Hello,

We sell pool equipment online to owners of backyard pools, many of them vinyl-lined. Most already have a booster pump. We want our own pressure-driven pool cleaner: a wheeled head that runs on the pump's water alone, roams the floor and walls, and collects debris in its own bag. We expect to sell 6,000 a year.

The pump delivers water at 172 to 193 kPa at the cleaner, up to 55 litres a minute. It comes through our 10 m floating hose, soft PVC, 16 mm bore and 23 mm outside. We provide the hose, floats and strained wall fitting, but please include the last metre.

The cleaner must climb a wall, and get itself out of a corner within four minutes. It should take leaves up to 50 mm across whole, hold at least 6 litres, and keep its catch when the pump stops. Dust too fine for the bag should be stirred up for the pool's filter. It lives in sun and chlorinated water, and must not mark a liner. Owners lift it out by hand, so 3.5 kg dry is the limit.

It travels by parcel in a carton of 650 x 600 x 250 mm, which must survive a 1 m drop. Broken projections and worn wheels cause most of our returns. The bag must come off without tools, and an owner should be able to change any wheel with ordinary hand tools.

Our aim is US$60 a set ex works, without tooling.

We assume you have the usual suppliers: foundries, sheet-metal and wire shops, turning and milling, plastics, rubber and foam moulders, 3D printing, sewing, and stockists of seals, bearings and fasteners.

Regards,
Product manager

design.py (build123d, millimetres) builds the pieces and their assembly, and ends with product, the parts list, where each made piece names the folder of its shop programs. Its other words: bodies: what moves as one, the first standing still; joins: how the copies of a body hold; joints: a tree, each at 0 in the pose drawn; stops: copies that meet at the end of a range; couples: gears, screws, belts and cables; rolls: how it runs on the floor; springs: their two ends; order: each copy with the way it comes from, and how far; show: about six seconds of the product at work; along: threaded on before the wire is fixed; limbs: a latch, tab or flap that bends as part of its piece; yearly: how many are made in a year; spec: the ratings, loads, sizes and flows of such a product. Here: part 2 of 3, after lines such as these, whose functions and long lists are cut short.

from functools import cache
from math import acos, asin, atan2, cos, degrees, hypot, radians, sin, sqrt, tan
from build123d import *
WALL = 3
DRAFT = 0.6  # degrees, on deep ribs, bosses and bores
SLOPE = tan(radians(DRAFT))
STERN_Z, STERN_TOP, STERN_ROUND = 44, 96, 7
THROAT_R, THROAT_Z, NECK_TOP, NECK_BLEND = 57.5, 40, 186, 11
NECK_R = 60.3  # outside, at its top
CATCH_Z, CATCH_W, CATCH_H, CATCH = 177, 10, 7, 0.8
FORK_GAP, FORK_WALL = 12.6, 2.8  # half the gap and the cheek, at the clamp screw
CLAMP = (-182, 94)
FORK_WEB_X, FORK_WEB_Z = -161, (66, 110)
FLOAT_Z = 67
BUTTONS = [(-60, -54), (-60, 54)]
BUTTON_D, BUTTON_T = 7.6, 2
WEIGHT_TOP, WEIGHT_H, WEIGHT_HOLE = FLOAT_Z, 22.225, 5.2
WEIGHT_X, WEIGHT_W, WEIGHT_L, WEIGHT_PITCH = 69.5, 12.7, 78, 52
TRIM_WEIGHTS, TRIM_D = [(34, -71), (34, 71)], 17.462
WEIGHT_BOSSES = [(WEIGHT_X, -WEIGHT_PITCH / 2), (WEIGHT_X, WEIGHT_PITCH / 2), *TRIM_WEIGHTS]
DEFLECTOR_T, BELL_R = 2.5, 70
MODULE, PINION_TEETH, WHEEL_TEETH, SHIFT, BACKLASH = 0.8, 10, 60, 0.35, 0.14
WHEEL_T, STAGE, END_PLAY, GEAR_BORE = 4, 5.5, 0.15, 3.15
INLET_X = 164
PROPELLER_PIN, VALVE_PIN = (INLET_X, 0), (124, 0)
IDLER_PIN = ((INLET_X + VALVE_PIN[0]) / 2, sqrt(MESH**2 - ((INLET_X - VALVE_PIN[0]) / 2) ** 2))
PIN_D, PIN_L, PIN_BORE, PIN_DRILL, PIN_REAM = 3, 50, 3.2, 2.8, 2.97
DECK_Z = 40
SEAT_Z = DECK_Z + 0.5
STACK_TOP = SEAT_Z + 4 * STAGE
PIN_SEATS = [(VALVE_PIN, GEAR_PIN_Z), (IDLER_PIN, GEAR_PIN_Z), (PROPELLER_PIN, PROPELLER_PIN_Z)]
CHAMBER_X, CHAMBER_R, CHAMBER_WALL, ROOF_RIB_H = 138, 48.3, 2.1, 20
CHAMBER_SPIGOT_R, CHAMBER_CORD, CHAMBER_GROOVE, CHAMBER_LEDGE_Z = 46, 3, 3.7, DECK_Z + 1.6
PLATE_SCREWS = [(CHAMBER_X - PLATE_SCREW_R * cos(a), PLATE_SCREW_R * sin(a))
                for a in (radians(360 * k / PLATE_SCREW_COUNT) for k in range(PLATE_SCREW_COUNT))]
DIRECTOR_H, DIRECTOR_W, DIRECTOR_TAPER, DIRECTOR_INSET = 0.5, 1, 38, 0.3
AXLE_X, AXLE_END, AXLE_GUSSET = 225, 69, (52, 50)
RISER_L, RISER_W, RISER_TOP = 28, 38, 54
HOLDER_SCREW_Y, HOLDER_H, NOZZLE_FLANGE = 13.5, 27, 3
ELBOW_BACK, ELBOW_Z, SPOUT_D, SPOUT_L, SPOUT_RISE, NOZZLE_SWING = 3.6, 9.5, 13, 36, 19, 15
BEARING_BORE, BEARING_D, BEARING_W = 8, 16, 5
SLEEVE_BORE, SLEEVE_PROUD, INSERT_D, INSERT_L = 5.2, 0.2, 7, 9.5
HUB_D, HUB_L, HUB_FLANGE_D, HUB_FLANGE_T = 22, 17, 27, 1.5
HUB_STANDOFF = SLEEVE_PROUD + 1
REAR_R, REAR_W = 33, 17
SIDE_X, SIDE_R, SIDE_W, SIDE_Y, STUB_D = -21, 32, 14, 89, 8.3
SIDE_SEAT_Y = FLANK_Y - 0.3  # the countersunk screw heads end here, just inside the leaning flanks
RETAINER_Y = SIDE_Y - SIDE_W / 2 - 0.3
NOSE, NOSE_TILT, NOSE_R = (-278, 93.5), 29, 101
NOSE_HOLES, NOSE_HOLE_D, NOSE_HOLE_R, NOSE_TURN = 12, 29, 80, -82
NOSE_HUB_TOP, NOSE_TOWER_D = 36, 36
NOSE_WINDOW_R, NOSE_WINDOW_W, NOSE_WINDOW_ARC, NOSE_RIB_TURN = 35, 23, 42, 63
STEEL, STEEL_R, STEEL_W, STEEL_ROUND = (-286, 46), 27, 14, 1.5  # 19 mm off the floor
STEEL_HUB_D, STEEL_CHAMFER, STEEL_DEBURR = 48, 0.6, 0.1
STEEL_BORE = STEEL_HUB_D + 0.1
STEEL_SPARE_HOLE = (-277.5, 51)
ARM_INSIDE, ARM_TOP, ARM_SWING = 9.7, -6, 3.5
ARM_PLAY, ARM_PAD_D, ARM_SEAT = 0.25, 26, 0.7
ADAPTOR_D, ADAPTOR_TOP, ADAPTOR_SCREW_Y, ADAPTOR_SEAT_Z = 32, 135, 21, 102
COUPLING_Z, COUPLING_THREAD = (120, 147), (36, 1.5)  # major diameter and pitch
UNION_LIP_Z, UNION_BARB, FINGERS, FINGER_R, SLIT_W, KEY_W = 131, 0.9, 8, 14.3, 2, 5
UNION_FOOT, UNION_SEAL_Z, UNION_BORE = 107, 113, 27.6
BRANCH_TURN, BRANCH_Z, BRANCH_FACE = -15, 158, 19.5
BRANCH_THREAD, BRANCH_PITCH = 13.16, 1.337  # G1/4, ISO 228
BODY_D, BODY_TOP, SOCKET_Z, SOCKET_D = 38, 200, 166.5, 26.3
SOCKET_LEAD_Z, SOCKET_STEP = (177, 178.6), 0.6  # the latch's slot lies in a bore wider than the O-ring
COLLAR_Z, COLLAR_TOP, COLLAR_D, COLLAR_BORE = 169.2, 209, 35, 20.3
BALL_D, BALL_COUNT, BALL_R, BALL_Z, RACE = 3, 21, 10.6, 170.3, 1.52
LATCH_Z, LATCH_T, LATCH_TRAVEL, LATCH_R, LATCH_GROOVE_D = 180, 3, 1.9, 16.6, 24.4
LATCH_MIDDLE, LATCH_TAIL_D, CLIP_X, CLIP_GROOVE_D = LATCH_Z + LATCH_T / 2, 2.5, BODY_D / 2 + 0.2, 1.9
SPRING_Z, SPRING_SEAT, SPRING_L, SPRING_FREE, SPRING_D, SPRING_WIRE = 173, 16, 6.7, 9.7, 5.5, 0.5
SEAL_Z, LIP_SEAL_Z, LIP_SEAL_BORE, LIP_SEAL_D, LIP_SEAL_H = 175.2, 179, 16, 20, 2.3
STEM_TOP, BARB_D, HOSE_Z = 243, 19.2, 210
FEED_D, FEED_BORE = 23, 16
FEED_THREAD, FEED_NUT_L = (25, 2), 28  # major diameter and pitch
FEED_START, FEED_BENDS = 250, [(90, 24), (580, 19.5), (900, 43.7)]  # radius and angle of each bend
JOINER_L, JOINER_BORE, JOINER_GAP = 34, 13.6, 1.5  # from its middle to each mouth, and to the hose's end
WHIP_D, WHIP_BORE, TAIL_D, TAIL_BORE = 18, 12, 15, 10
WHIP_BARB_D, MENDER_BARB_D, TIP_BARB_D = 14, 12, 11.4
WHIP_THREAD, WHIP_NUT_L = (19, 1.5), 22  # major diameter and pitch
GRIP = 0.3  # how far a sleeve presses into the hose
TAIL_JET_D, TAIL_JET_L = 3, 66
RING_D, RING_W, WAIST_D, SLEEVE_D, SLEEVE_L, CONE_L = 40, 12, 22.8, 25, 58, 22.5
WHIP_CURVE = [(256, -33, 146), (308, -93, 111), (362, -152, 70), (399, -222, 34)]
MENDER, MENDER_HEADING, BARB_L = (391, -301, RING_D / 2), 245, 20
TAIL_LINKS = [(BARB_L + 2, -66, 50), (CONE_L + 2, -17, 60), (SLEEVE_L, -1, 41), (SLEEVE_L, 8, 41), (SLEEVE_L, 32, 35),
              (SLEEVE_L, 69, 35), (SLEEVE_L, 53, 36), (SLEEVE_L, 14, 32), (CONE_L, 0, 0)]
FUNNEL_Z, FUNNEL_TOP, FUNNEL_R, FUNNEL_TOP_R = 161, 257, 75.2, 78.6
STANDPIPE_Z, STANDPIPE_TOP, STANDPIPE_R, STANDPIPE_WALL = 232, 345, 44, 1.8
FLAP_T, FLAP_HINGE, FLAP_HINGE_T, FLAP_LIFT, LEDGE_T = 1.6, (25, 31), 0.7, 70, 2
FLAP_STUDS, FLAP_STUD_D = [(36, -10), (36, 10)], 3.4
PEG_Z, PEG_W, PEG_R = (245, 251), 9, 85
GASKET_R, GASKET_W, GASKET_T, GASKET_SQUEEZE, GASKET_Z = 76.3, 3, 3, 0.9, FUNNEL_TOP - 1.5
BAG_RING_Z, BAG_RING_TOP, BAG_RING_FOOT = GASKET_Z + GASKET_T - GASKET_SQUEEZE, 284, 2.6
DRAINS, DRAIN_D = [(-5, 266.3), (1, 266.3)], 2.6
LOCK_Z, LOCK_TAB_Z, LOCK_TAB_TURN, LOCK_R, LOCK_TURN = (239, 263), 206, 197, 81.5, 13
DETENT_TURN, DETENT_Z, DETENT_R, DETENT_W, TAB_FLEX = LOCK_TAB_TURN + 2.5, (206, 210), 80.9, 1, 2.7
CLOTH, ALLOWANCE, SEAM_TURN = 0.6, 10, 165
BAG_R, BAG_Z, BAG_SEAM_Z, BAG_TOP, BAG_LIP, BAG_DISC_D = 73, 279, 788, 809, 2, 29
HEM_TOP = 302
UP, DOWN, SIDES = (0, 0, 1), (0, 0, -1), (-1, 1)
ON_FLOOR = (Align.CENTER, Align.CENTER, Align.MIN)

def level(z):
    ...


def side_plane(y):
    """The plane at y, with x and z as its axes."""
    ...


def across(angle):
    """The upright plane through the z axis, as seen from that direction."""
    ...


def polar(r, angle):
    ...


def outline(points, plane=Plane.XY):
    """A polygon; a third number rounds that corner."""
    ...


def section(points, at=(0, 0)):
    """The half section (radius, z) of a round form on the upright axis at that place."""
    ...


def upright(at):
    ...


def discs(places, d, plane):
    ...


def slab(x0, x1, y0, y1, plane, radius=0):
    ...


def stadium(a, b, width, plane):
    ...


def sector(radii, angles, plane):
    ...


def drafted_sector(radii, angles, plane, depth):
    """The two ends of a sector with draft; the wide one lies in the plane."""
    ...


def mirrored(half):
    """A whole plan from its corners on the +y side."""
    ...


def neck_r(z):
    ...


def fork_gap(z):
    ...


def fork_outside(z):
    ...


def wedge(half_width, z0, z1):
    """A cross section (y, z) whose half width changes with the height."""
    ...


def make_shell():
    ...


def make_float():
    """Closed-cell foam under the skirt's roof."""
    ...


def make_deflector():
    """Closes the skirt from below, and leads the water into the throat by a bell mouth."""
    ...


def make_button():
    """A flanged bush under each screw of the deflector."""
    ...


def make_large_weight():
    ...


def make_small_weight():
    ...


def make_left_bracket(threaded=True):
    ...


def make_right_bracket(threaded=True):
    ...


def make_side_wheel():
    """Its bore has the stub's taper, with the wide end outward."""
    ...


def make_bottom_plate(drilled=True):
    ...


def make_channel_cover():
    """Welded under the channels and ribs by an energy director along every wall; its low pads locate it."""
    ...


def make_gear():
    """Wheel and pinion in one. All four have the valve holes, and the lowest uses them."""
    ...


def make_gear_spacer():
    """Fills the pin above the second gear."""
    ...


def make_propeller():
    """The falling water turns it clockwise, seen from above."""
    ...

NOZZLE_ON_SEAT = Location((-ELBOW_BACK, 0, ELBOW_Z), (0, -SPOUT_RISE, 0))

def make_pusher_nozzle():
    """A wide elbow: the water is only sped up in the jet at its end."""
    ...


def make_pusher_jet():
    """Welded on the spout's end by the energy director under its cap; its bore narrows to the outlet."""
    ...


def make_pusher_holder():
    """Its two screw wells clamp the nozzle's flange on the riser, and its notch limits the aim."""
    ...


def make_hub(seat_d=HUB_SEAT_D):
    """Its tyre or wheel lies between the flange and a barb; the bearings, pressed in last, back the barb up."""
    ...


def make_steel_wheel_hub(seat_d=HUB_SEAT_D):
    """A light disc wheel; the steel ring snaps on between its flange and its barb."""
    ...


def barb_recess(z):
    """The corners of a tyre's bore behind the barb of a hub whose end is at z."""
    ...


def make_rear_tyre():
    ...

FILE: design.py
def make_nose_wheel():
    tower, bore, face = NOSE_TOWER_D / 2, HUB_D / 2 - 0.2, NOSE_HUB_TOP - HUB_FLANGE_T
    hub_z = NOSE_HUB_TOP - HUB_L
    with BuildPart() as wheel:
        revolve(section([(bore, face), (HUB_FLANGE_D / 2 + 0.4, face), (HUB_FLANGE_D / 2 + 0.5, NOSE_HUB_TOP), (tower - 0.5, NOSE_HUB_TOP, 1.5), (tower + 0.5, 15, 2),
                         (48, 12, 6), (58, 1.6, 4), (NOSE_R - 4.6, 1.6), (NOSE_R - 4, 3.2, 0.8), (NOSE_R - 0.1, 3.2, 2), (NOSE_R, 0), (NOSE_R - 0.1, -3.2, 2),
                         (NOSE_R - 4, -3.2, 0.8), (NOSE_R - 4.6, -1.6), (56.6, -1.6, 7), (46.6, 8.9, 3), (tower - 3, 12), (tower - 3.4, hub_z), *barb_recess(hub_z)[::-1]]), Axis.Z)
        with BuildSketch(level(-5)):
            with PolarLocations(NOSE_HOLE_R, NOSE_HOLES):
                Circle(NOSE_HOLE_D / 2)
            for k in range(3):
                start = NOSE_RIB_TURN + 60 + 120 * k - NOSE_WINDOW_ARC / 2
                SlotArc(Edge.make_circle(NOSE_WINDOW_R, start_angle=start, end_angle=start + NOSE_WINDOW_ARC), NOSE_WINDOW_W)
        extrude(amount=25, mode=Mode.SUBTRACT)
        for k in range(3):
            loft([outline([(-1.8, z - 1), (1.8, z - 1), (1.2, top), (-1.2, top)], across(NOSE_RIB_TURN + 120 * k).offset(r))
                  for r, z, top in ((tower - 1, 15, 24), (47, 11.4, 13.2))], ruled=True)
    return wheel.part


def make_steel_wheel():
    """A thin ring, so that the nose stays light; its rounded edges spare the pool's liner."""
    bore, lead, low, high = STEEL_BORE / 2, STEEL_CHAMFER, HUB_FLANGE_T, HUB_FLANGE_T + STEEL_W
    with BuildPart() as wheel:
        revolve(section([(bore + STEEL_DEBURR, low), (STEEL_R, low, STEEL_ROUND), (STEEL_R, high, STEEL_ROUND), (bore + lead, high), (bore, high - lead), (bore, low + STEEL_DEBURR)]), Axis.Z)
    return wheel.part


NOSE_FRAME = Location((NOSE[0], 0, NOSE[1]), (0, -NOSE_TILT, 0))


def on_arm(x, z):
    """A place (x, z) of the cleaner, seen across and along the nose wheel's axis."""
    dx, dz, tilt = x - NOSE[0], z - NOSE[1], radians(NOSE_TILT)
    return dx * cos(tilt) + dz * sin(tilt), dz * cos(tilt) - dx * sin(tilt)


def heel(rise):
    """The corner of the arm's heel that meets the fork's web at the end of the swing."""
    web = FORK_WEB_X + (CLAMP[1] + rise - FORK_WEB_Z[0]) * SLOPE
    return on_arm(web - abs(rise) * sin(radians(ARM_SWING)), CLAMP[1] + rise)


ARM_BACK = [(-44, ARM_TOP), (46, ARM_TOP), (80, -15), heel(14)]


def make_roller_arm():
    """A channel, open below, on the nose wheel's axis."""
    steel, clamp, post_top = on_arm(*STEEL), on_arm(*CLAMP), NOSE_HUB_TOP - HUB_L - HUB_STANDOFF
    axles = [steel, on_arm(*STEEL_SPARE_HOLE)]
    profile = [*ARM_BACK, heel(-16), (72, -60, 8), (46, -34, 20), (10, -28, 20), (-10, -49, 8), (-42, -49, 10), (ARM_BACK[0][0], ARM_TOP - WALL)]
    room = [(-50, ARM_TOP - WALL), (45.6, ARM_TOP - WALL), (78.4, -17.7), (ARM_BACK[-1][0] + 3.6, ARM_BACK[-1][1] - 8.6), (120, -90), (-50, -90)]
    with BuildPart() as channel_room:
        extrude(outline(room, Plane.XZ), 20, both=True)
        extrude(wedge(lambda h: ARM_INSIDE - (h - steel[1]) * SLOPE, -95, 0), 150, both=True, mode=Mode.INTERSECT)
        for a in (18, 44, clamp[0] - 5.5, clamp[0] + 5.5):  # cross ribs; the last two bear the clamp
            extrude(outline([(a - 1.4, 0), (a - 0.7, -66), (a + 0.7, -66), (a + 1.4, 0)], Plane.XZ), 20, both=True, mode=Mode.SUBTRACT)
    with BuildPart() as seats:  # the steel wheel's sleeve slides into these, and stops in line with its holes
        extrude(outline([(axles[0][0] - 7, ARM_TOP - 1), (axles[0][0] - 6.4, steel[1] - 3), (axles[1][0] + 6.4, steel[1] - 3), (axles[1][0] + 7, ARM_TOP - 1)], Plane.XZ), ARM_INSIDE + 1, both=True)
        extrude(wedge(lambda h: ARM_INSIDE - ARM_SEAT - (h - steel[1]) * SLOPE, -95, 0), 150, both=True, mode=Mode.SUBTRACT)
        for a, h in axles:
            extrude(stadium((a, h - 10), (a, h), BEARING_BORE + 0.3, Plane.XZ), 20, both=True, mode=Mode.SUBTRACT)
    with BuildPart() as pads:  # the arm enters the fork with play, and these flat cones take it up round the clamp screw
        for side in (-1, 1):
            extrude(discs([clamp], ARM_PAD_D, side_plane(side * (FORK_GAP - 0.6))), 0.8, dir=(0, side, 0), taper=80)
        extrude(wedge(lambda z: fork_gap(z) - 0.02, 0, 160).moved(NOSE_FRAME.inverse()), 400, both=True, mode=Mode.INTERSECT)
    with BuildPart() as arm:
        extrude(outline(profile, Plane.XZ), 20, both=True)
        extrude(wedge(lambda z: fork_gap(z) - ARM_PLAY, 0, 160).moved(NOSE_FRAME.inverse()), 400, both=True, mode=Mode.INTERSECT)
        lead_in = [(-400, FORK_GAP + 1), (FORK_WEB_X - 10, FORK_GAP + 1), (FORK_WEB_X + 1, FORK_GAP - 1.2)]
        extrude(outline(mirrored(lead_in)).moved(NOSE_FRAME.inverse()), 200, both=True, mode=Mode.INTERSECT)
        add(pads.part)
        add(channel_room.part, mode=Mode.SUBTRACT)
        add(seats.part)
        revolve(section([(0, ARM_TOP), (7.2, ARM_TOP), (6, post_top), (0, post_top)]), Axis.Z)
        revolve(section([(0, ARM_TOP - WALL), (3.6, ARM_TOP - WALL), (2.8, post_top - INSERT_L), (INSERT_D / 2, post_top - INSERT_L), (INSERT_D / 2, post_top), (0, post_top)]), Axis.Z, mode=Mode.SUBTRACT)
        extrude(discs([clamp, *axles], 5.3, Plane.XZ), 20, both=True, mode=Mode.SUBTRACT)
    return arm.part


# Inlet and swivel: each is drawn at its height, on the z axis

def socket_r(z):
    return SOCKET_D / 2 + (z - SOCKET_Z) * SLOPE + SOCKET_STEP * (z >= SOCKET_LEAD_Z[1])


def collar_bore_r(z):
    return COLLAR_BORE / 2 - (z - COLLAR_Z) * SLOPE


def finger_slits():
    """They part the adaptor's top into fingers; the wide one takes the disconnect body's key."""
    with BuildPart() as slits:
        for k in range(FINGERS):
            half, way = (SLIT_W if k else KEY_W + 0.1) / 2, polar(1, BRANCH_TURN + 360 * k / FINGERS)
            extrude(slab(FINGER_R - 2, FINGER_R + 4, -half, half, Plane((0, 0, COUPLING_Z[0] + 1), x_dir=(*way, 0), z_dir=UP)), ADAPTOR_TOP - COUPLING_Z[0] - 1, taper=-DRAFT)
    return slits.part


def make_adaptor():
    """The coupling nut snaps over its fingers, which the disconnect body's spigot then backs up."""
    r, z, screws = ADAPTOR_D / 2, STERN_TOP, [(0, -ADAPTOR_SCREW_Y), (0, ADAPTOR_SCREW_Y)]
    bore, floor = UNION_BORE / 2, UNION_FOOT - 0.5
    with BuildPart() as adaptor:
        revolve(section([(14.3, z), (r, z), (r, UNION_LIP_Z - 0.02), (r + UNION_BARB, UNION_LIP_Z), (r + UNION_BARB, UNION_LIP_Z + 1), (r - 0.1, ADAPTOR_TOP),
                         (FINGER_R + 0.5, ADAPTOR_TOP), (FINGER_R + 0.15, ADAPTOR_TOP - 1), (FINGER_R, COUPLING_Z[0]), (bore + 0.05, COUPLING_Z[0] - 1.6), (bore - 0.08, floor),
                         (10.6, floor), (10.7, z + 3.4), (11.7, z + 3.4), (11.7, z + 1.6), (14.3, z + 1.6)]), Axis.Z)
        add(finger_slits(), mode=Mode.SUBTRACT)
        for x, y in screws:
            extrude(stadium((x, 0.95 * y), (x, y), 10.6, level(z)), COUPLING_Z[0] - z - 0.3)
        extrude(slab(-1.5, 1.5, z, COUPLING_Z[0] - 0.3, Plane.YZ.offset(1 - r)), -3)
        extrude(discs(screws, 7.4, level(COUPLING_Z[0])), ADAPTOR_SEAT_Z - COUPLING_Z[0], taper=DRAFT, mode=Mode.SUBTRACT)
        extrude(discs(screws, 3.8, level(z)), 10, mode=Mode.SUBTRACT)
    return adaptor.part


def make_coupling_nut():
    """A union nut: its lip is captive under the adaptor's barbs, and its M36 x 1.5 thread draws the disconnect body down."""
    (low, high), r, major = COUPLING_Z, ADAPTOR_D / 2, COUPLING_THREAD[0] / 2
    with BuildPart() as nut:
        revolve(section([(r + 1.1, low), (r + 2.6, low), (r + 5.2, low + 6, 4), (r + 5.4, high - 6), (r + 7.4, high - 5, 0.8), (r + 7.4, high - 1.6, 0.8), (r + 4, high),
                         (major + 0.4, high), (major, high - 1), (major, ADAPTOR_TOP - 0.5), (r + UNION_BARB + 0.25, ADAPTOR_TOP - 1.3), (r + UNION_BARB + 0.2, UNION_LIP_Z),
                         (r + 0.12, UNION_LIP_Z), (r + 0.2, low + 2.5)]), Axis.Z)
    return nut.part


def latch_plan(end, width, plane):
    """The latch's round back and straight sides, with the centre of the back at x = end."""
    with BuildSketch(plane) as plan:
        with Locations((end, 0)):
            Circle(width / 2)
            Rectangle(30, width, align=(Align.MAX, Align.CENTER))
    return plan.sketch


def latch_slot():
    with BuildPart() as slot:
        extrude(latch_plan(-0.15, 2 * LATCH_R + 0.3, level(LATCH_Z - 0.15)), LATCH_T + 0.3)
    return slot.part


def body_bore():
    mouth = socket_r(BODY_TOP)
    return [(9.9, UNION_FOOT), (10.2, ADAPTOR_TOP + 2.5), (11.9, ADAPTOR_TOP + 5), (12.2, SOCKET_Z), (socket_r(SOCKET_Z), SOCKET_Z),
            *((socket_r(z), z) for z in SOCKET_LEAD_Z), (mouth, BODY_TOP - 1), (mouth + 0.3, BODY_TOP)]


def make_disconnect_body(branch_bore=BRANCH_THREAD):
    """The socket of the quick disconnect, with the G1/4 branch for the sweep hose. Its spigot seals in the adaptor, and a key aims the branch aft."""
    r, thread, land, groove = BODY_D / 2, COUPLING_THREAD[0] / 2, UNION_BORE / 2 - 0.18, UNION_BORE / 2 - 1.6
    with BuildPart() as body:
        revolve(section([(0, UNION_FOOT), (land - 0.8, UNION_FOOT), (land, UNION_FOOT + 1.5), (land, UNION_SEAL_Z - 1.45), (groove, UNION_SEAL_Z - 1.35), (groove, UNION_SEAL_Z + 1.35),
                         (land, UNION_SEAL_Z + 1.45), (land, COUPLING_Z[0] - 1), (FINGER_R - 0.12, COUPLING_Z[0] + 1), (FINGER_R - 0.05, ADAPTOR_TOP),
                         (thread - 1, ADAPTOR_TOP), (thread, ADAPTOR_TOP + 1), (thread, COUPLING_Z[1] - 2), (r - 2, COUPLING_Z[1] - 1), (r - 1.8, SOCKET_Z - 2),
                         (r, SOCKET_Z), (r, BODY_TOP, 1.5), (0, BODY_TOP)]), Axis.Z)
        half, tip = KEY_W / 2 - 0.1, COUPLING_Z[0] + 2
        extrude(outline([(-half, ADAPTOR_TOP), (-half, tip + 2), (1 - half, tip), (half - 1, tip), (half, tip + 2), (half, ADAPTOR_TOP)], Plane.YZ.offset(FINGER_R - 1)), ADAPTOR_D / 2 - FINGER_R + 0.7)
        extrude(discs([(0, BRANCH_Z)], 18, Plane.YZ), BRANCH_FACE)
        revolve(section([(0, UNION_FOOT), *body_bore(), (0, BODY_TOP)]), Axis.Z, mode=Mode.SUBTRACT)
        extrude(discs([(0, BRANCH_Z)], branch_bore, Plane.YZ), BRANCH_FACE, mode=Mode.SUBTRACT)
        add(latch_slot(), mode=Mode.SUBTRACT)
        extrude(discs([(0, LATCH_MIDDLE)], LATCH_TAIL_D + 0.4, Plane.YZ), r, mode=Mode.SUBTRACT)
        extrude(discs([(0, SPRING_Z)], SPRING_D + 0.5, Plane.YZ.offset(-SPRING_SEAT)), -5, mode=Mode.SUBTRACT)
    return body.part


def make_latch():
    """Its spring holds the back of the ring in the collar's groove; the thumb pushes it free."""
    pad, top, tail = -BODY_D / 2 - LATCH_TRAVEL - 0.5, LATCH_Z + LATCH_T, [(0, LATCH_MIDDLE)]
    low = SPRING_Z - 6
    with BuildPart() as latch:
        extrude(latch_plan(-LATCH_TRAVEL, 2 * LATCH_R, level(LATCH_Z)), LATCH_T)
        Cylinder(BODY_D / 2, BODY_TOP, align=ON_FLOOR, mode=Mode.INTERSECT)
        extrude(slab(pad - 1, -BODY_D / 2 + 2, -6, 6, level(LATCH_Z)), LATCH_T)
        extrude(slab(pad - 3.4, pad, -6.5, 6.5, level(LATCH_Z), 1), LATCH_T)
        extrude(slab(pad - 3.4, pad, -6.5, 6.5, level(LATCH_Z), 1), low - LATCH_Z, taper=DRAFT)
        extrude(stadium((0, low - 3), (0, SPRING_Z), SPRING_D + 0.5, Plane.YZ.offset(-SPRING_SEAT - SPRING_L)), 2, mode=Mode.SUBTRACT)

        # A tail through the body's back wall takes the clip that keeps the latch in when the hose is off
        extrude(discs(tail, LATCH_TAIL_D, Plane.YZ), CLIP_X)
        extrude(discs(tail, CLIP_GROOVE_D, Plane.YZ.offset(CLIP_X)), 0.6)
        extrude(discs(tail, LATCH_TAIL_D, Plane.YZ.offset(CLIP_X + 0.6)), 1.4)
        hole, at = LATCH_GROOVE_D / 2 + LATCH_TRAVEL, (-LATCH_TRAVEL, 0)
        revolve(section([(0, LATCH_Z), (hole + 0.2, LATCH_Z), (hole, LATCH_Z + 0.3), (hole, LATCH_MIDDLE), (hole + 1.1, top), (0, top)], at), upright(at), mode=Mode.SUBTRACT)
    return latch.part


def make_swivel_collar():
    """The red plug of the quick disconnect. Its foot is the cup for the balls on which the stem turns."""
    def fit(z):
        return socket_r(z) - 0.12, z

    def groove(r, z0, z1):
        return [fit(z0 - 0.1), (r, z0), (r, z1), fit(z1 + 0.1)]

    with BuildPart() as collar:
        revolve(section([(BALL_R + RACE, COLLAR_Z), (fit(COLLAR_Z)[0] - 0.2, COLLAR_Z), fit(COLLAR_Z + 0.6), *groove(12, SEAL_Z - 1, SEAL_Z + 1), *map(fit, SOCKET_LEAD_Z),
                         *groove(LATCH_GROOVE_D / 2, LATCH_Z - 0.15, LATCH_Z + LATCH_T + 0.6), fit(BODY_TOP + 0.1), (COLLAR_D / 2 - 1.6, BODY_TOP + 0.3), (COLLAR_D / 2 - 1.6, BODY_TOP + 2.5),
                         (COLLAR_D / 2, BODY_TOP + 3.5, 0.8), (COLLAR_D / 2, COLLAR_TOP - 1.5, 1.2), (COLLAR_D / 2 - 3, COLLAR_TOP - 1), (COLLAR_D / 2 - 3.6, COLLAR_TOP - 5),
                         (12.3, COLLAR_TOP - 5), (12, COLLAR_TOP), (collar_bore_r(COLLAR_TOP), COLLAR_TOP), (collar_bore_r(BALL_Z + 3), BALL_Z + 3),
                         (BALL_R - 0.1, BALL_Z + RACE), (BALL_R + RACE, BALL_Z + RACE, RACE)]), Axis.Z)
    return collar.part


def barbs(r, z0, z1, count):
    """Saw teeth on a hose tail of radius r, whose tip is at z1."""
    step = (z1 - z0) / count
    return [p for k in range(count) for p in ((r - 0.7, z0 + k * step - 0.2), (r, z0 + k * step))] + [(r - 0.8, z1)]


def make_swivel_stem():
    """The water's 60 N of thrust goes through the balls on its flange; with the lip seal it turns at about 0.03 N m."""
    def fit(z):
        return collar_bore_r(z) - 0.12, z

    foot, neck, groove = SOCKET_Z + 0.4, BALL_R - RACE, LIP_SEAL_H / 2 + 0.3
    with BuildPart() as stem:
        revolve(section([(6.4, foot), (12.2, foot), (12.8, foot + 1.1), (12.8, BALL_Z - RACE - 0.1), (BALL_R + 0.1, BALL_Z - RACE), (neck, BALL_Z - RACE, RACE), (neck, BALL_Z + 1.2), fit(BALL_Z + 3),
                         fit(LIP_SEAL_Z - groove - 0.1), (LIP_SEAL_BORE / 2, LIP_SEAL_Z - groove), (LIP_SEAL_BORE / 2, LIP_SEAL_Z + groove), fit(LIP_SEAL_Z + groove + 0.1), fit(HOSE_Z),
                         *barbs(BARB_D / 2, HOSE_Z + 4, STEM_TOP, 4), (7.7, STEM_TOP), (6.4 + (STEM_TOP - foot) * SLOPE, STEM_TOP - 2)]), Axis.Z)
    return stem.part


def feed_path():
    with BuildLine() as path:
        point, way = (0, FEED_START), (0, 1)
        for radius, angle in FEED_BENDS:
            bend = JernArc(point, way, radius, -angle)
            point, way = bend @ 1, bend % 1
    return Plane.XZ * path.wire()


def stretched_end(d, bore, barb_d, on, length, place=Location()):
    """A hose's end from z = 0: it is stretched over the barb, with the same wall area, and is its own size again at length."""
    inside = barb_d - 0.2
    outside = sqrt(inside**2 + d**2 - bore**2)
    with BuildPart() as end:
        revolve(section([(inside / 2, 0), (outside / 2, 0), (outside / 2, on), (d / 2, length), (bore / 2, length), (inside / 2, on)]), Axis.Z)
    return end.part.moved(place)


def feed_end():
    """The feed hose's far end, with z back along the hose."""
    x, z, turn = 0, FEED_START, 0
    for radius, angle in FEED_BENDS:
        a, b = radians(turn), radians(turn + angle)
        x, z, turn = x + radius * (cos(a) - cos(b)), z + radius * (sin(b) - sin(a)), turn + angle
    return Location((x, 0, z), (0, turn, 0)) * Location((0, 0, FEED_START - HOSE_Z), (180, 0, 0))


def make_feed_hose():
    """The last metre of the ten; its ends are stretched over the barbs of stem and joiner."""
    r, bore, path = FEED_D / 2, FEED_BORE / 2, feed_path()
    with BuildPart() as hose:
        with BuildSketch(level(FEED_START)):
            Circle(r)
            Circle(bore, mode=Mode.SUBTRACT)
        sweep(path=path)
        add([stretched_end(FEED_D, FEED_BORE, BARB_D, STEM_TOP - HOSE_Z - 3, FEED_START - HOSE_Z, place) for place in (Pos(0, 0, HOSE_Z), feed_end())])
    return hose.part


def make_feed_joiner():
    """Rigid PVC: one barb holds the last metre, and the other takes the rest of the hose."""
    waist = JOINER_BORE / 2
    barb = [(FEED_D / 2 + 0.5, 1), (BARB_D / 2 - 0.7, 1.2), *barbs(BARB_D / 2, 5, JOINER_L, 4), (waist + JOINER_L * SLOPE, JOINER_L)]
    with BuildPart() as joiner:
        revolve(section([*[(r, -z) for r, z in barb[::-1]], *barb, (waist, 0)]), Axis.Z)
    return joiner.part


def hose_nut(thread, length, wall, cone, flutes, flute_r):
    """A mender nut: its inside thread winds it along the hose and over the barb, where it bites in and squeezes the wall by an eighth."""
    bore = thread[0] / 2
    with BuildPart() as nut:
        revolve(section([(0, 0), (bore + 1.6, 0), (bore + wall, cone, 2), (bore + wall + 0.3, length, 0.6), (0, length)]), Axis.Z)
        with BuildSketch(level(length - 1)):
            with PolarLocations(bore + wall - 0.5, flutes):
                Circle(flute_r)
        extrude(amount=cone + 2 - length, taper=1)
        revolve(section([(0, 0), (bore + 0.5, 0), (bore, 1), (bore, length - 1), (bore + 0.3, length), (0, length)]), Axis.Z, mode=Mode.SUBTRACT)
    return nut.part


def make_feed_nut():
    return hose_nut(FEED_THREAD, FEED_NUT_L, 4.4, 8, 8, 1.7)


def make_sweep_nut():
    return hose_nut(WHIP_THREAD, WHIP_NUT_L, 2, 5, 6, 1.2)


# Sweep hose

INLET = Location((INLET_X, 0, 0), (0, 0, BRANCH_TURN))
BRANCH = INLET * Location((BRANCH_FACE, 0, BRANCH_Z), (0, 90, 0))
NIPPLE_HEX, NIPPLE_SEAL, NIPPLE_THREAD = 7, 1.5, 10  # the hexagon's height includes its sealing washer


def facing(point, heading):
    """A place on the tail, with z along it and x upward."""
    return Plane(point, x_dir=UP, z_dir=(*polar(1, heading), 0)).location


def tail_stations():
    """Where each straight of the tail begins, and its heading."""
    heading = MENDER_HEADING
    point, stations = Vector(MENDER) + Vector(*polar(1, heading)), []
    for straight, turn, length in TAIL_LINKS:
        stations.append((point, heading))
        chord = 2 * length / radians(turn) * sin(radians(turn / 2)) if turn else 0
        point = point + Vector(*polar(straight, heading)) + Vector(*polar(chord, heading + turn / 2))
        heading += turn
    return stations


STATIONS = tail_stations()
SLEEVES = [facing(*station) for station in STATIONS[2:-1]]
TIP = facing(*STATIONS[-1])
WHIP_ENDS = [BRANCH * Pos(0, 0, NIPPLE_HEX), facing(MENDER, MENDER_HEADING) * Location((0, 0, -1), (180, 0, 0))]
RINGS = [place * Pos(0, 0, SLEEVE_L / 2) for place in [*SLEEVES, TIP]]


def make_sweep_hose():
    lengths = (25, BARB_L + 2)
    a, b = (end * Pos(0, 0, length) for end, length in zip(WHIP_ENDS, lengths))
    with BuildPart() as hose:
        with BuildLine():
            Spline(a.position, *WHIP_CURVE, b.position, tangents=[a.z_axis.direction, -b.z_axis.direction])
        with BuildSketch(Plane(a)):
            Circle(WHIP_D / 2)
            Circle(WHIP_BORE / 2, mode=Mode.SUBTRACT)
        sweep()
        add([stretched_end(WHIP_D, WHIP_BORE, WHIP_BARB_D, length - 5, length, end) for end, length in zip(WHIP_ENDS, lengths)])
    return hose.part


def make_tail_hose():
    first, start = TAIL_LINKS[0][0], facing(*STATIONS[0])
    with BuildPart() as hose:
        with BuildLine():
            for k, ((point, heading), (straight, _, _)) in enumerate(zip(STATIONS[:-1], TAIL_LINKS)):
                way = Vector(*polar(1, heading))
                if k:
                    Line(point, point + way * straight)
                TangentArc(point + way * straight, STATIONS[k + 1][0], tangent=way)
        with BuildSketch(Plane(start * Pos(0, 0, first))):
            Circle(TAIL_D / 2)
            Circle(TAIL_BORE / 2, mode=Mode.SUBTRACT)
        sweep()
        add(stretched_end(TAIL_D, TAIL_BORE, MENDER_BARB_D, first - 5, first, start))
        add(stretched_end(TAIL_D, TAIL_BORE, TIP_BARB_D, CONE_L - 6, CONE_L, TIP * Location((0, 0, CONE_L), (180, 0, 0))))
    return hose.part


def make_tail_mender():
    """Rigid PVC: the clear tail is solvent-cemented on one barb, and a nut holds the sweep hose on the other."""
    upstream = [(r, -z) for r, z in barbs(WHIP_BARB_D / 2, 3, BARB_L, 3)]
    with BuildPart() as mender:
        revolve(section([(3.7, -BARB_L), *upstream[::-1], (WHIP_BARB_D / 2 - 0.7, -1), (WHIP_D / 2 - 0.5, -0.8), (WHIP_D / 2 - 0.5, 0.7), (MENDER_BARB_D / 2 - 0.7, 1),
                         *barbs(MENDER_BARB_D / 2, 3, BARB_L, 3), (3.7 - 2 * BARB_L * SLOPE, BARB_L)]), Axis.Z)
    return mender.part


def cone_section():
    """The outside and the bore's mouth of one cone, from its thin end."""
    bore = TAIL_D / 2
    return [(bore, 1), (bore + 0.5, 0), (bore + 1.6, 0), (SLEEVE_D / 2, CONE_L - 4, 8), (SLEEVE_D / 2, CONE_L, 0.6)]


def make_hose_sleeve():
    half = [*cone_section(), (WAIST_D / 2, CONE_L + 0.25)]
    with BuildPart() as sleeve:
        revolve(section([*half, *((p[0], SLEEVE_L - p[1], *p[2:]) for p in half[::-1]), (TAIL_D / 2 - GRIP, SLEEVE_L / 2)]), Axis.Z)
    return sleeve.part


def make_tail_collar():
    """Its bore tapers: pushed over the barb, it wedges the stretched hose by a tenth of its wall; its thin end also grips the bare hose."""
    with BuildPart() as collar:
        revolve(section([*cone_section()[1:], (TAIL_D / 2 + 0.9, CONE_L), (TAIL_D / 2 + GRIP, CONE_L - 1.5), (TAIL_D / 2 - GRIP / 2, 1)]), Axis.Z)
    return collar.part


def make_tail_jet():
    """The last ring runs on its waist. The jet opens at the very tip, inside a guard, and gives 1.4 N at 6 litres a minute."""
    tail = [(r, CONE_L - z) for r, z in barbs(TIP_BARB_D / 2, 2, BARB_L, 3)]
    head, end, root, jet_r = SLEEVE_L - CONE_L, TAIL_JET_L, CONE_L + 3, TAIL_JET_D / 2
    with BuildPart() as jet:
        revolve(section([(3.3, CONE_L - BARB_L), *tail[::-1], (TAIL_BORE / 2, CONE_L - 0.15), (WAIST_D / 2, CONE_L + 0.25), (WAIST_D / 2, head - 0.2), (SLEEVE_D / 2, head), (SLEEVE_D / 2, head + 2.5), (11.2, end, 1),
                         (9.3, end), (8.8, root), (4.7, root), (4.2, end, 0.8), (jet_r, end), (jet_r, end - 2), (2.6, end - 5)]), Axis.Z)
    return jet.part


def make_roller_ring():
    half, bore = RING_W / 2, WAIST_D / 2 + 0.3
    upper = [(bore, half - 0.6), (bore + 0.6, half), (bore + 2.4, half, 0.8), (bore + 3.6, 3.8, 1.2), (RING_D / 2 - 0.1, 3.5, 3)]
    with BuildPart() as ring:
        revolve(section(mirrored(upper)[:len(upper)] + [(RING_D / 2, 0)] + upper[::-1]), Axis.Z)
    return ring.part


# Funnel and bag

def funnel_r(z):
    return FUNNEL_R + (FUNNEL_TOP_R - FUNNEL_R) * (z - FUNNEL_Z) / (FUNNEL_TOP - FUNNEL_Z)


def catch_notches():
    """The neck's catches snap into these."""
    with BuildPart() as notches:
        for side in (-1, 1):
            half = degrees(atan2(CATCH_W / 2 + 0.15, NECK_R))
            extrude(sector((NECK_R + 0.02, NECK_R + 3), (90 * side - half, 90 * side + half), level(CATCH_Z - 0.05)), NECK_TOP + 5 - CATCH_Z, taper=-DRAFT)
    return notches.part


def detent(grow, z):
    """The plan of the catch that clicks into a groove behind the lock ring's tab."""
    half, tip = DETENT_W / 2 + grow / 2, DETENT_R + grow
    return outline([(tip - 4.6, -half - 4.6), (tip, -half), (tip, half), (tip - 4.6, half + 4.6)], Plane((0, 0, z), x_dir=(*polar(1, DETENT_TURN), 0), z_dir=UP))


def make_funnel():
    """A cup round a narrower stand pipe: leaves and sand sink past its shut flap through a gap of 26 mm, and stay in the cup."""
    def fit(z, more=0):
        return neck_r(z) + 0.15 + more, z

    floor, step, bore = FUNNEL_Z + 2.4, NECK_TOP, STANDPIPE_R - STANDPIPE_WALL
    waist = bore + (STANDPIPE_TOP - STANDPIPE_Z) * SLOPE
    inner, outer = GASKET_R - GASKET_W / 2 + 0.1, GASKET_R + GASKET_W / 2 - 0.1
    with BuildPart() as funnel:
        revolve(section([fit(FUNNEL_Z + 1.5), fit(FUNNEL_Z, 0.8), (FUNNEL_R, FUNNEL_Z, 5), (FUNNEL_TOP_R, FUNNEL_TOP),
                         (outer, FUNNEL_TOP), (outer, GASKET_Z), (inner, GASKET_Z), (inner, FUNNEL_TOP), (inner - 0.9, FUNNEL_TOP), (FUNNEL_R - 2.2, floor, 2.6),
                         (fit(floor, 2.2)[0], floor, 1), (fit(step, 2.2)[0], step + 1), (THROAT_R + 1, step + 4), (waist + STANDPIPE_WALL, STANDPIPE_Z + 0.3, 40),
                         (STANDPIPE_R, STANDPIPE_TOP), (bore, STANDPIPE_TOP), (waist, STANDPIPE_Z, 40), (THROAT_R + 0.3, step), fit(step)]), Axis.Z)
        with BuildSketch(level(STANDPIPE_TOP)):  # ledge for the flap
            Circle(bore + 1)
            with Locations((FLAP_HINGE[1], 0)):
                Rectangle(100, 100, align=(Align.MAX, Align.CENTER), mode=Mode.SUBTRACT)
            with Locations(*FLAP_STUDS):
                Circle(FLAP_STUD_D / 2, mode=Mode.SUBTRACT)
        extrude(amount=-LEDGE_T)
        extrude(detent(0, DETENT_Z[0]), DETENT_Z[1] - DETENT_Z[0])
        add(catch_notches(), mode=Mode.SUBTRACT)
        for side in (-1, 1):  # bayonet pegs, cored from outside
            root = Plane.YZ.offset(side * (funnel_r(PEG_Z[0]) - 1.5))
            extrude(slab(-PEG_W / 2, PEG_W / 2, *PEG_Z, root, 1.5), PEG_R - abs(root.origin.X), dir=(side, 0, 0))
            extrude(slab(2 - PEG_W / 2, PEG_W / 2 - 2, PEG_Z[0] + 2, PEG_Z[1] - 2, Plane.YZ.offset(side * PEG_R), 0.6), 5, dir=(-side, 0, 0), mode=Mode.SUBTRACT)
        for y, reach in ((3, 81), (20, 78.5)):  # thumb lugs
            extrude(slab(y - 1.5, y + 1.5, 206, 220, Plane.YZ.offset(1.2 - sqrt(funnel_r(213) ** 2 - y**2)), 1.2), sqrt(funnel_r(213) ** 2 - y**2) - 1.2 - reach)
    return funnel.part

def make_funnel_flap():
    """A soft check flap, buttoned on the stand pipe: the flow lifts it, and it shuts when the pump stops."""
    stud, under = FLAP_STUD_D / 2, STANDPIPE_TOP - LEDGE_T
    with BuildPart() as flap:
        extrude(discs([(0, 0)], 2 * STANDPIPE_R + 1, level(STANDPIPE_TOP)), FLAP_T)
        extrude(slab(*FLAP_HINGE, -50, 50, level(STANDPIPE_TOP + FLAP_HINGE_T)), FLAP_T, taper=-20, mode=Mode.SUBTRACT)
        for at in FLAP_STUDS:
            revolve(section([(0, STANDPIPE_TOP), (stud, STANDPIPE_TOP), (stud, under), (stud + 0.6, under), (stud + 0.6, under - 0.5), (1, under - 4), (0, under - 4)], at), upright(at))
    return flap.part


def make_funnel_gasket():
    """Self-adhesive EPDM sponge, pressed into the groove in the funnel's rim: squeezed 30%, it seals with about 36 N."""
    with BuildPart() as gasket:
        Cylinder(GASKET_R + GASKET_W / 2, GASKET_T, align=ON_FLOOR)
        Hole(GASKET_R - GASKET_W / 2)
    return gasket.part


def make_bag_ring():
    """Its thin inner sleeve stands 18 mm above the rim, and there the bag is sewn through it, on a cylinder arm. The lock ring turns in the groove above its foot."""
    z, foot, top = BAG_RING_Z, BAG_RING_Z + BAG_RING_FOOT, BAG_RING_TOP
    sleeve, root = BAG_R - 0.1, (HEM_TOP - z) * SLOPE
    with BuildPart() as ring:
        revolve(section([(sleeve - 0.9 - root, z), (FUNNEL_TOP_R - 0.7, z), (FUNNEL_TOP_R + 0.1, z + 1.4), (FUNNEL_TOP_R + 0.1, foot - 0.1), (FUNNEL_TOP_R - 0.9, foot + 0.02), (FUNNEL_TOP_R - 0.9, LOCK_Z[1] + 0.2),
                         (FUNNEL_TOP_R, LOCK_Z[1] + 0.35), (FUNNEL_TOP_R, top - 4), (80, top - 2.5), (80, top), (FUNNEL_TOP_R - 2.2, top), (FUNNEL_TOP_R - 3, z + 2.2), (sleeve + root, z + 2.2),
                         (sleeve, HEM_TOP), (sleeve - 0.9, HEM_TOP)]), Axis.Z)
        extrude(discs(DRAINS, DRAIN_D, side_plane(-BAG_R - 1.5)), 6, mode=Mode.SUBTRACT)
        with BuildSketch(level(top - 2.5)):
            with PolarLocations(79.4, 12, start_angle=15):
                Circle(2)
        extrude(amount=2.5)
    return ring.part


PEG_ANGLE = degrees(atan2(PEG_W / 2, FUNNEL_TOP_R + 0.6))
SLOT_RADII = (FUNNEL_TOP_R - 0.6, LOCK_R + 3)


def lock_slot(peg):
    return Solid.extrude(sector(SLOT_RADII, (peg - PEG_ANGLE, peg + LOCK_TURN + PEG_ANGLE), level(PEG_Z[0])).face(), (0, 0, PEG_Z[1] - PEG_Z[0] + 0.4))


def lock_entry(peg):
    return Solid.extrude(sector(SLOT_RADII, (peg + LOCK_TURN - PEG_ANGLE - 0.3, peg + LOCK_TURN + PEG_ANGLE), level(LOCK_Z[0])).face(), (0, 0, PEG_Z[0] - LOCK_Z[0]))


def lock_ramp(peg):
    """The peg climbs this to squeeze the gasket."""
    return Solid.extrude(outline([(6, PEG_Z[0]), (14.5, PEG_Z[0]), (14.5, PEG_Z[0] - 1.7)], across(peg).offset(70)).face(), (*polar(20, peg), 0))


def make_lock_ring():
    """A bayonet ring. Its tab springs over the funnel's detent and holds it locked; squeezed toward the funnel's lugs, it frees the bag."""
    (low, high), r, inside, lip = LOCK_Z, LOCK_R, FUNNEL_TOP_R + 0.4, BAG_RING_Z + BAG_RING_FOOT
    with BuildPart() as ring:
        revolve(section([(inside + 1, LOCK_TAB_Z), (r - 0.2, LOCK_TAB_Z), (r + 0.2, low), (r - 0.1, high, 0.6), (inside - 1.1, high), (inside - 1.1, lip), (inside, lip),
                         (inside + 0.25, low + 1), (inside + 0.7, low - 0.5)]), Axis.Z)

        # All but the tab is cut away below the band
        tab = across(LOCK_TAB_TURN)
        extrude(outline([(-100, 200), (100, 200), (100, low), (21, low, 2), (11, LOCK_TAB_Z - 1), (0.4, LOCK_TAB_Z - 1), (0, low), (-100, low)], tab), 100, mode=Mode.SUBTRACT)
        extrude(slab(-100, 100, 200, low, tab), -100, mode=Mode.SUBTRACT)
        with BuildSketch(level(low)):
            with PolarLocations(r, 12, start_angle=15):
                RectangleRounded(3.2, 6, 1.2)
        extrude(amount=high - low - 1, taper=DRAFT)
        for end, proud in ((LOCK_TAB_Z, 0.4), (high - 1, 2.4)):  # thumb rib along the tab's edge, low where the tab springs
            extrude(outline([(r - 1.4, 0.8), (r + proud, 0.8), (r + proud, 4.2), (r - 1.4, 6.4)], Plane((0, 0, low), x_dir=(*polar(1, LOCK_TAB_TURN), 0), z_dir=UP)), end - low, taper=DRAFT)
        extrude(detent(0.05, LOCK_TAB_Z), DETENT_Z[1] + 3 - LOCK_TAB_Z, mode=Mode.SUBTRACT)
        for peg in (0, 180):  # the band is thicker round each slot
            loft(drafted_sector((r - 1.4, r + 1.9), (peg - 10, peg + 25), level(low), high - low - 0.8), ruled=True)
            add([lock_slot(peg), lock_entry(peg), lock_ramp(peg)], mode=Mode.SUBTRACT)
    return ring.part


SEAM_ANGLE = degrees(asin((2 * CLOTH + 0.05) / (BAG_R - CLOTH)))  # from the seam to each of its folds


def make_bag_wall():
    """One flat panel of polyester mesh, sewn inside out along its length; the allowances end above the ring's sleeve."""
    fold, start = polar(BAG_R - CLOTH, SEAM_ANGLE), HEM_TOP + 2
    with BuildPart() as wall:
        with BuildSketch(level(start)) as allowance:
            with Locations(fold):
                Circle(2 * CLOTH)
                Circle(CLOTH, mode=Mode.SUBTRACT)
            add(outline([fold, (fold[0], -1), (BAG_R + 2, -1), polar(BAG_R + 2, SEAM_ANGLE)]), mode=Mode.INTERSECT)
            add(slab(fold[0] - ALLOWANCE, fold[0], fold[1] - 2 * CLOTH, fold[1] - CLOTH, Plane.XY))
            mirror(about=Plane.XZ)
        extrude(allowance.sketch, BAG_SEAM_Z - start)
        extrude(sector((BAG_R, BAG_R + CLOTH), (SEAM_ANGLE, 360 - SEAM_ANGLE), level(BAG_Z)), BAG_SEAM_Z - BAG_Z, dir=UP)
    return wall.part


def crown_section(grow):
    r, top, eye = BAG_R + CLOTH + grow, BAG_TOP - CLOTH + grow, BAG_DISC_D / 2 - 0.8
    return [(r, BAG_SEAM_Z - 7), (r, BAG_SEAM_Z + 3 + grow / 2, 4 + grow), (48 + grow / 4, top, 40 + grow), (eye + BAG_LIP + CLOTH + 0.4 * grow, top), (eye + 1.4 * grow, BAG_TOP + BAG_LIP)]


def make_bag_crown():
    with BuildPart() as crown:
        revolve(section(crown_section(CLOTH) + crown_section(0)[::-1]), Axis.Z)
    return crown.part


def make_bag_float():
    """Buttoned through the crown, it keeps the bag upright in the water."""
    under, lip, eye = BAG_TOP - CLOTH, BAG_TOP + BAG_LIP, BAG_DISC_D / 2 - 0.8
    with BuildPart() as disc:
        revolve(section([(0, under - 8), (34, under - 8, 2), (34, under), (eye + BAG_LIP + CLOTH, under), (eye, lip),
                         (BAG_DISC_D / 2, lip), (BAG_DISC_D / 2 - 0.2, lip + 2, 1.2), (0, lip + 2)]), Axis.Z)
    return disc.part


# Standard parts

def pan_screw(d, length, head, height, point):
    with BuildPart() as screw:
        tip = [(0, -length), (d / 10, -length), (d / 2, 0.8 * d - length)] if point else [(0, -length), (d / 2 - 0.6, -length), (d / 2, 0.6 - length)]
        revolve(section([*tip, (d / 2, 0), (head / 2, 0), (head / 2, height, height / 2), (0, height)]), Axis.Z)
        with Locations((0, 0, height)):
            for turn in (0, 90):
                Box(0.5 * head, 0.11 * head, height, rotation=(0, 0, turn), mode=Mode.SUBTRACT)
    return screw.part


def countersunk_screw(d, length, head, height):
    """A tapping screw whose head has its face at z = 0."""
    with BuildPart() as screw:
        revolve(section([(0, -length), (d / 10, -length), (d / 2, 0.8 * d - length), (d / 2, -height), (head / 2, (head - d) / 2 - height), (head / 2, 0), (0, 0)]), Axis.Z)
        for turn in (0, 90):
            Box(0.5 * head, 0.11 * head, height, rotation=(0, 0, turn), mode=Mode.SUBTRACT)
    return screw.part


def lock_nut(d, flats, body, height):
    with BuildPart() as nut:
        with BuildSketch():
            RegularPolygon(flats / 2, 6, major_radius=False)
        extrude(amount=body)
        Cylinder(0.45 * flats, height, align=ON_FLOOR)
        Hole(d / 2)
    return nut.part


def plain_ring(bore, d, height, z=0):
    with BuildPart() as ring:
        revolve(section([(bore / 2, z), (d / 2, z), (d / 2, z + height), (bore / 2, z + height)]), Axis.Z)
    return ring.part


def o_ring(bore, cord):
    with BuildPart() as ring:
        Torus((bore + cord) / 2, cord / 2)
    return ring.part


def make_pin():
    with BuildPart() as pin:
        Cylinder(PIN_D / 2, PIN_L, align=ON_FLOOR)
        chamfer(pin.edges().filter_by(GeomType.CIRCLE), 0.3)
    return pin.part


def raceway(r):
    return [(r, BEARING_W / 2 - 0.9), (r - 0.6, BEARING_W / 2 - 0.4), (r - 0.6, BEARING_W / 2 + 0.4), (r, BEARING_W / 2 + 0.9)]


def make_outer_ring():
    """With the balls and their cage, which stand back from the faces and run in the inner ring's groove."""
    r, w = BEARING_D / 2, BEARING_W
    with BuildPart() as ring:
        revolve(section([(5.35, 0.7), (6.7, 0.7), (6.7, 0), (r, 0, 0.3), (r, w, 0.3), (6.7, w), (6.7, w - 0.7), (5.35, w - 0.7), *raceway(5.35)[::-1]]), Axis.Z)
    return ring.part


def make_inner_ring():
    with BuildPart() as ring:
        revolve(section([(BEARING_BORE / 2, 0), (5.3, 0), *raceway(5.3), (5.3, BEARING_W), (BEARING_BORE / 2, BEARING_W)]), Axis.Z)
    return ring.part


def make_push_on_washer():
    with BuildPart() as washer:
        revolve(section([(3.85, 1), (5.5, 0), (7.5, 0), (7.5, 0.3), (5.6, 0.3), (3.85, 1.3)]), Axis.Z)
    return washer.part


def make_lip_seal():
    """The water spreads its two thin lips, which point down."""
    inner, outer, half = LIP_SEAL_BORE / 2, LIP_SEAL_D / 2, LIP_SEAL_H / 2
    with BuildPart() as ring:
        revolve(section([(inner, half), (outer - 0.2, half), (outer - 0.2, 0.2), (outer + 0.3, -half), (outer - 0.3, -half), ((inner + outer) / 2, 0), (inner + 0.4, -half), (inner - 0.2, -half), (inner, 0.2)]), Axis.Z)
    return ring.part


def make_ball():
    with BuildPart() as ball:
        Sphere(BALL_D / 2)
    return ball.part


def make_hose_nipple():
    r, hexagon = BRANCH_THREAD / 2, NIPPLE_HEX - NIPPLE_SEAL
    with BuildPart() as nipple:
        revolve(section([(0, -NIPPLE_THREAD), (r - 0.6, -NIPPLE_THREAD), (r, 0.6 - NIPPLE_THREAD), (r, 0), (WHIP_BORE / 2 + 0.3, 0),
                         *barbs(WHIP_BARB_D / 2, hexagon + 3, hexagon + 22, 3), (0, hexagon + 22)]), Axis.Z)
        with BuildSketch():
            RegularPolygon(8.5, 6, major_radius=False)
        extrude(amount=hexagon)
        Hole(4)
    return nipple.part


def make_clip():
    with BuildPart() as clip:
        Cylinder(2.25, 0.5, align=ON_FLOOR)
        Hole(CLIP_GROOVE_D / 2)
        extrude(outline([(0, -0.8), (0.6, -0.8), (3, -1.15), (3, 1.15), (0.6, 0.8), (0, 0.8)]), 0.5, mode=Mode.SUBTRACT)
    return clip.part


def make_latch_spring():
    return plain_ring(SPRING_D - 2 * SPRING_WIRE, SPRING_D, SPRING_L)


# Places

def meshed(pin, wheel_pin, wheel_turn):
    """The angle at which the pinion on pin stands in the teeth of the wheel on wheel_pin."""
    line = degrees(atan2(pin[1] - wheel_pin[1], pin[0] - wheel_pin[0]))
    return line + 180 + (180 - WHEEL_TEETH * (wheel_turn - line)) % 360 / PINION_TEETH


TRAIN_PINS = [VALVE_PIN, IDLER_PIN, VALVE_PIN, IDLER_PIN, PROPELLER_PIN]
TRAIN_TURNS = [0]
for driven, driver in zip(TRAIN_PINS, TRAIN_PINS[1:]):
    TRAIN_TURNS.append(meshed(driver, driven, TRAIN_TURNS[-1]))
TRAIN = [Location((*pin, SEAT_Z + k * STAGE), (0, 0, turn)) for k, (pin, turn) in enumerate(zip(TRAIN_PINS, TRAIN_TURNS))]


def crosswise(x, y, z, side):
    """A place whose z axis points to that side: -1 is the left."""
    return Location((x, side * y, z), (-90 * side, 0, 0))


FLIP = Rot(180, 0, 0)
REAR_HUBS = [crosswise(AXLE_X, AXLE_END + HUB_STANDOFF, REAR_R, side) for side in SIDES]
NOSE_HUB = NOSE_FRAME * Pos(0, 0, NOSE_HUB_TOP - HUB_L)
STEEL_HUB = crosswise(STEEL[0], -HUB_L / 2, STEEL[1], -1)
HUBS = [*REAR_HUBS, NOSE_HUB, STEEL_HUB]
BEARINGS = [hub * Pos(0, 0, z) for hub in HUBS for z in (0, HUB_L - BEARING_W)]
STEEL_SEAT, CLAMP_SEAT, CLAMP_WASHER_T = fork_gap(STEEL[1]) - ARM_PLAY, fork_outside(CLAMP[1]), 1.2
BALL_WAYS = [(*polar(1, 360 * k / BALL_COUNT), 0) for k in range(BALL_COUNT)]
NOZZLE = Pos(AXLE_X, 0, RISER_TOP) * NOZZLE_ON_SEAT
PUSHER_JET = NOZZLE * Location((SPOUT_L + DIRECTOR_H, 0, 0), (0, 90, 0))
FEED_TIP = Pos(INLET_X, 0, 0) * feed_end()
FEED_JOINER = FEED_TIP * Pos(0, 0, -JOINER_GAP)

if __name__ == "__main__":
    gear, hub, pin, button, small_weight = make_gear(), make_hub(), make_pin(), make_button(), make_small_weight()
    side_wheel, rear_tyre, sleeve, roller_ring, collar = make_side_wheel(), make_rear_tyre(), make_hose_sleeve(), make_roller_ring(), make_tail_collar()
    outer_ring, inner_ring = make_outer_ring(), make_inner_ring()
    bearing_spacer, insert = plain_ring(SLEEVE_BORE, BEARING_BORE, HUB_L + 2 * SLEEVE_PROUD), plain_ring(5, INSERT_D, INSERT_L, -INSERT_L)
    weight_screw, long_tapper, short_tapper = pan_screw(4.8, 38, 9.1, 4, True), pan_screw(4.2, 45, 8, 3.5, True), pan_screw(3.5, 16, 6.6, 2.9, True)
    side_screw, axle_screw, through_screw = countersunk_screw(4.2, 22, 8.4, 2.6), pan_screw(5, 30, 9.5, 3.7, False), pan_screw(5, 40, 9.5, 3.7, False)
    nut, ball, sweep_nut, feed_nut = lock_nut(5, 8, 4.7, 6.2), make_ball(), make_sweep_nut(), make_feed_nut()
    push_on_washer, washer, lock_washer = make_push_on_washer(), plain_ring(5.3, 10, 1), plain_ring(5.3, 10, 0.5)
    inlet_seal, clamp_washer, deflector_screw = o_ring(24, 2), plain_ring(5.3, 15, CLAMP_WASHER_T), pan_screw(4.8, 19, 9.1, 4, True)
    assembly = Compound(children=[
        Location() * make_shell(),  # Shell-1
        Location() * make_float(),  # Float-1
        Location() * make_deflector(),  # Deflector plate-1
        *[Pos(*at, FLOAT_Z - DEFLECTOR_T) * button for at in BUTTONS],  # Cover button
        *[Pos(*at, FLOAT_Z - DEFLECTOR_T - BUTTON_T) * FLIP * deflector_screw for at in BUTTONS],  # Deflector screw
        Pos(WEIGHT_X, 0, WEIGHT_TOP - WEIGHT_H) * make_large_weight(),  # Large weight-1
        *[Pos(*at, WEIGHT_TOP - WEIGHT_H) * small_weight for at in TRIM_WEIGHTS],  # Small weight
        *[Pos(*at, WEIGHT_TOP - WEIGHT_H) * FLIP * weight_screw for at in WEIGHT_BOSSES],  # Weight screw
        Location() * make_left_bracket(),  # Left wheel bracket-1
        Location() * make_right_bracket(),  # Right wheel bracket-1
        *[crosswise(SIDE_X, SIDE_Y, SIDE_R, side) * side_wheel for side in SIDES],  # Side wheel
        *[crosswise(SIDE_X, SIDE_SEAT_Y, SIDE_R, side) * side_screw for side in SIDES],  # Side wheel screw
        *[crosswise(SIDE_X, RETAINER_Y, SIDE_R, side) * FLIP * push_on_washer for side in SIDES],  # Side wheel washer
        Location() * make_bottom_plate(),  # Bottom plate-1
        Location() * make_channel_cover(),  # Channel cover-1
        *[Pos(*at, z) * pin for at, z in PIN_SEATS],  # Gear pin
        *[place * gear for place in TRAIN[3::-1]],  # Gear
        Pos(*VALVE_PIN, STACK_TOP - STAGE) * make_gear_spacer(),  # Gear spacer-1
        TRAIN[4] * Pos(0, 0, -STAGE) * make_propeller(),  # Propeller-1
        Pos(CHAMBER_X, 0, CHAMBER_LEDGE_Z + CHAMBER_GROOVE / 2) * o_ring(2 * CHAMBER_SPIGOT_R - 1, CHAMBER_CORD),  # Shell O-ring-1
        *[Pos(*at, DECK_Z - WALL) * FLIP * long_tapper for at in PLATE_SCREWS],  # Plate screw
        Pos(AXLE_X, 0, RISER_TOP - 0.9) * o_ring(14, 2),  # Pusher O-ring-1
        NOZZLE * make_pusher_nozzle(),  # Pusher nozzle-1
        PUSHER_JET * make_pusher_jet(),  # Pusher jet-1
        Pos(AXLE_X, 0, RISER_TOP) * make_pusher_holder(),  # Pusher holder-1
        *[Pos(AXLE_X, side * HOLDER_SCREW_Y, RISER_TOP + NOZZLE_FLANGE + 3) * short_tapper for side in SIDES],  # Pusher screw
        *[place * hub for place in HUBS[:3]],  # Hub
        STEEL_HUB * make_steel_wheel_hub(),  # Steel wheel hub-1
        *[place * outer_ring for place in BEARINGS],  # Bearing outer ring
        *[place * inner_ring for place in BEARINGS],  # Bearing inner ring
        *[place * Pos(0, 0, -SLEEVE_PROUD) * bearing_spacer for place in HUBS[:3]],  # Bearing spacer
        crosswise(STEEL[0], 0.05 - ARM_INSIDE, STEEL[1], 1) * plain_ring(SLEEVE_BORE, BEARING_BORE, 2 * ARM_INSIDE - 0.1),  # Steel wheel sleeve-1
        *[place * Pos(0, 0, -HUB_STANDOFF) * insert for place in HUBS[:3]],  # Axle insert
        *[place * Pos(0, 0, -HUB_STANDOFF) * washer for place in HUBS[:3]],  # Axle washer
        *[place * Pos(0, 0, HUB_L + SLEEVE_PROUD) * lock_washer for place in HUBS[:3]],  # Lock washer
        *[place * Pos(0, 0, HUB_L + SLEEVE_PROUD + 0.5) * axle_screw for place in HUBS[:3]],  # Axle screw
        *[place * rear_tyre for place in REAR_HUBS],  # Rear tyre
        NOSE_FRAME * make_roller_arm(),  # Roller arm-1
        NOSE_FRAME * Rot(0, 0, NOSE_TURN) * make_nose_wheel(),  # Nose wheel-1
        STEEL_HUB * make_steel_wheel(),  # Steel wheel-1
        *[crosswise(STEEL[0], STEEL_SEAT, STEEL[1], side) * washer for side in SIDES],  # Arm washer
        crosswise(STEEL[0], STEEL_SEAT + 1, STEEL[1], -1) * pan_screw(5, 35, 9.5, 3.7, False),  # Steel wheel screw-1
        crosswise(STEEL[0], STEEL_SEAT + 1, STEEL[1], 1) * nut,  # Lock nut-1
        crosswise(CLAMP[0], CLAMP_SEAT + CLAMP_WASHER_T, CLAMP[1], -1) * through_screw,  # Clamp screw-1
        *[crosswise(CLAMP[0], CLAMP_SEAT, CLAMP[1], side) * clamp_washer for side in SIDES],  # Clamp washer
        crosswise(CLAMP[0], CLAMP_SEAT + CLAMP_WASHER_T, CLAMP[1], 1) * nut,  # Lock nut-2
        Pos(INLET_X, 0, 0) * make_adaptor(),  # Adaptor-1
        *[Pos(INLET_X, 0, z) * inlet_seal for z in (STERN_TOP + 0.8, UNION_SEAL_Z)],  # Adaptor O-ring
        *[Pos(INLET_X, side * ADAPTOR_SCREW_Y, ADAPTOR_SEAT_Z) * short_tapper for side in SIDES],  # Adaptor screw
        INLET * make_coupling_nut(),  # Coupling nut-1
        INLET * make_disconnect_body(),  # Disconnect body-1
        INLET * make_latch(),  # Disconnect latch-1
        INLET * Location((CLIP_X + 0.05, 0, LATCH_MIDDLE), (0, 90, 0)) * make_clip(),  # Latch clip-1
        INLET * Location((-SPRING_SEAT, 0, SPRING_Z), (0, -90, 0)) * make_latch_spring(),  # Latch spring-1
        INLET * make_swivel_collar(),  # Swivel collar-1
        Pos(INLET_X, 0, SEAL_Z) * o_ring(24, 1.5),  # Collar O-ring-1
        INLET * make_swivel_stem(),  # Swivel stem-1
        Pos(INLET_X, 0, LIP_SEAL_Z) * make_lip_seal(),  # Stem seal-1
        *[Pos(Vector(INLET_X, 0, BALL_Z) + Vector(way) * BALL_R) * ball for way in BALL_WAYS],  # Swivel ball
        Pos(INLET_X, 0, 0) * make_feed_hose(),  # Feed hose-1
        Pos(INLET_X, 0, HOSE_Z) * feed_nut,  # Feed hose nut-1
        FEED_TIP * feed_nut,  # Feed hose nut-2
        FEED_JOINER * make_feed_joiner(),  # Feed hose joiner-1
        BRANCH * plain_ring(13.5, 18, NIPPLE_SEAL),  # Nipple seal-1
        BRANCH * Pos(0, 0, NIPPLE_SEAL) * make_hose_nipple(),  # Hose nipple-1
        Location() * make_sweep_hose(),  # Sweep hose-1
        *[end * Pos(0, 0, 0.3) * sweep_nut for end in WHIP_ENDS],  # Sweep hose nut
        facing(MENDER, MENDER_HEADING) * make_tail_mender(),  # Tail mender-1
        Location() * make_tail_hose(),  # Tail hose-1
        *[place * collar for place in (facing(*STATIONS[1]) * Pos(0, 0, CONE_L + 1) * FLIP, TIP)],  # Tail collar
        *[place * sleeve for place in SLEEVES],  # Hose sleeve
        *[place * roller_ring for place in RINGS],  # Roller ring
        TIP * make_tail_jet(),  # Tail jet-1
        Location() * make_funnel(),  # Funnel-1
        Location() * make_funnel_flap(),  # Funnel flap-1
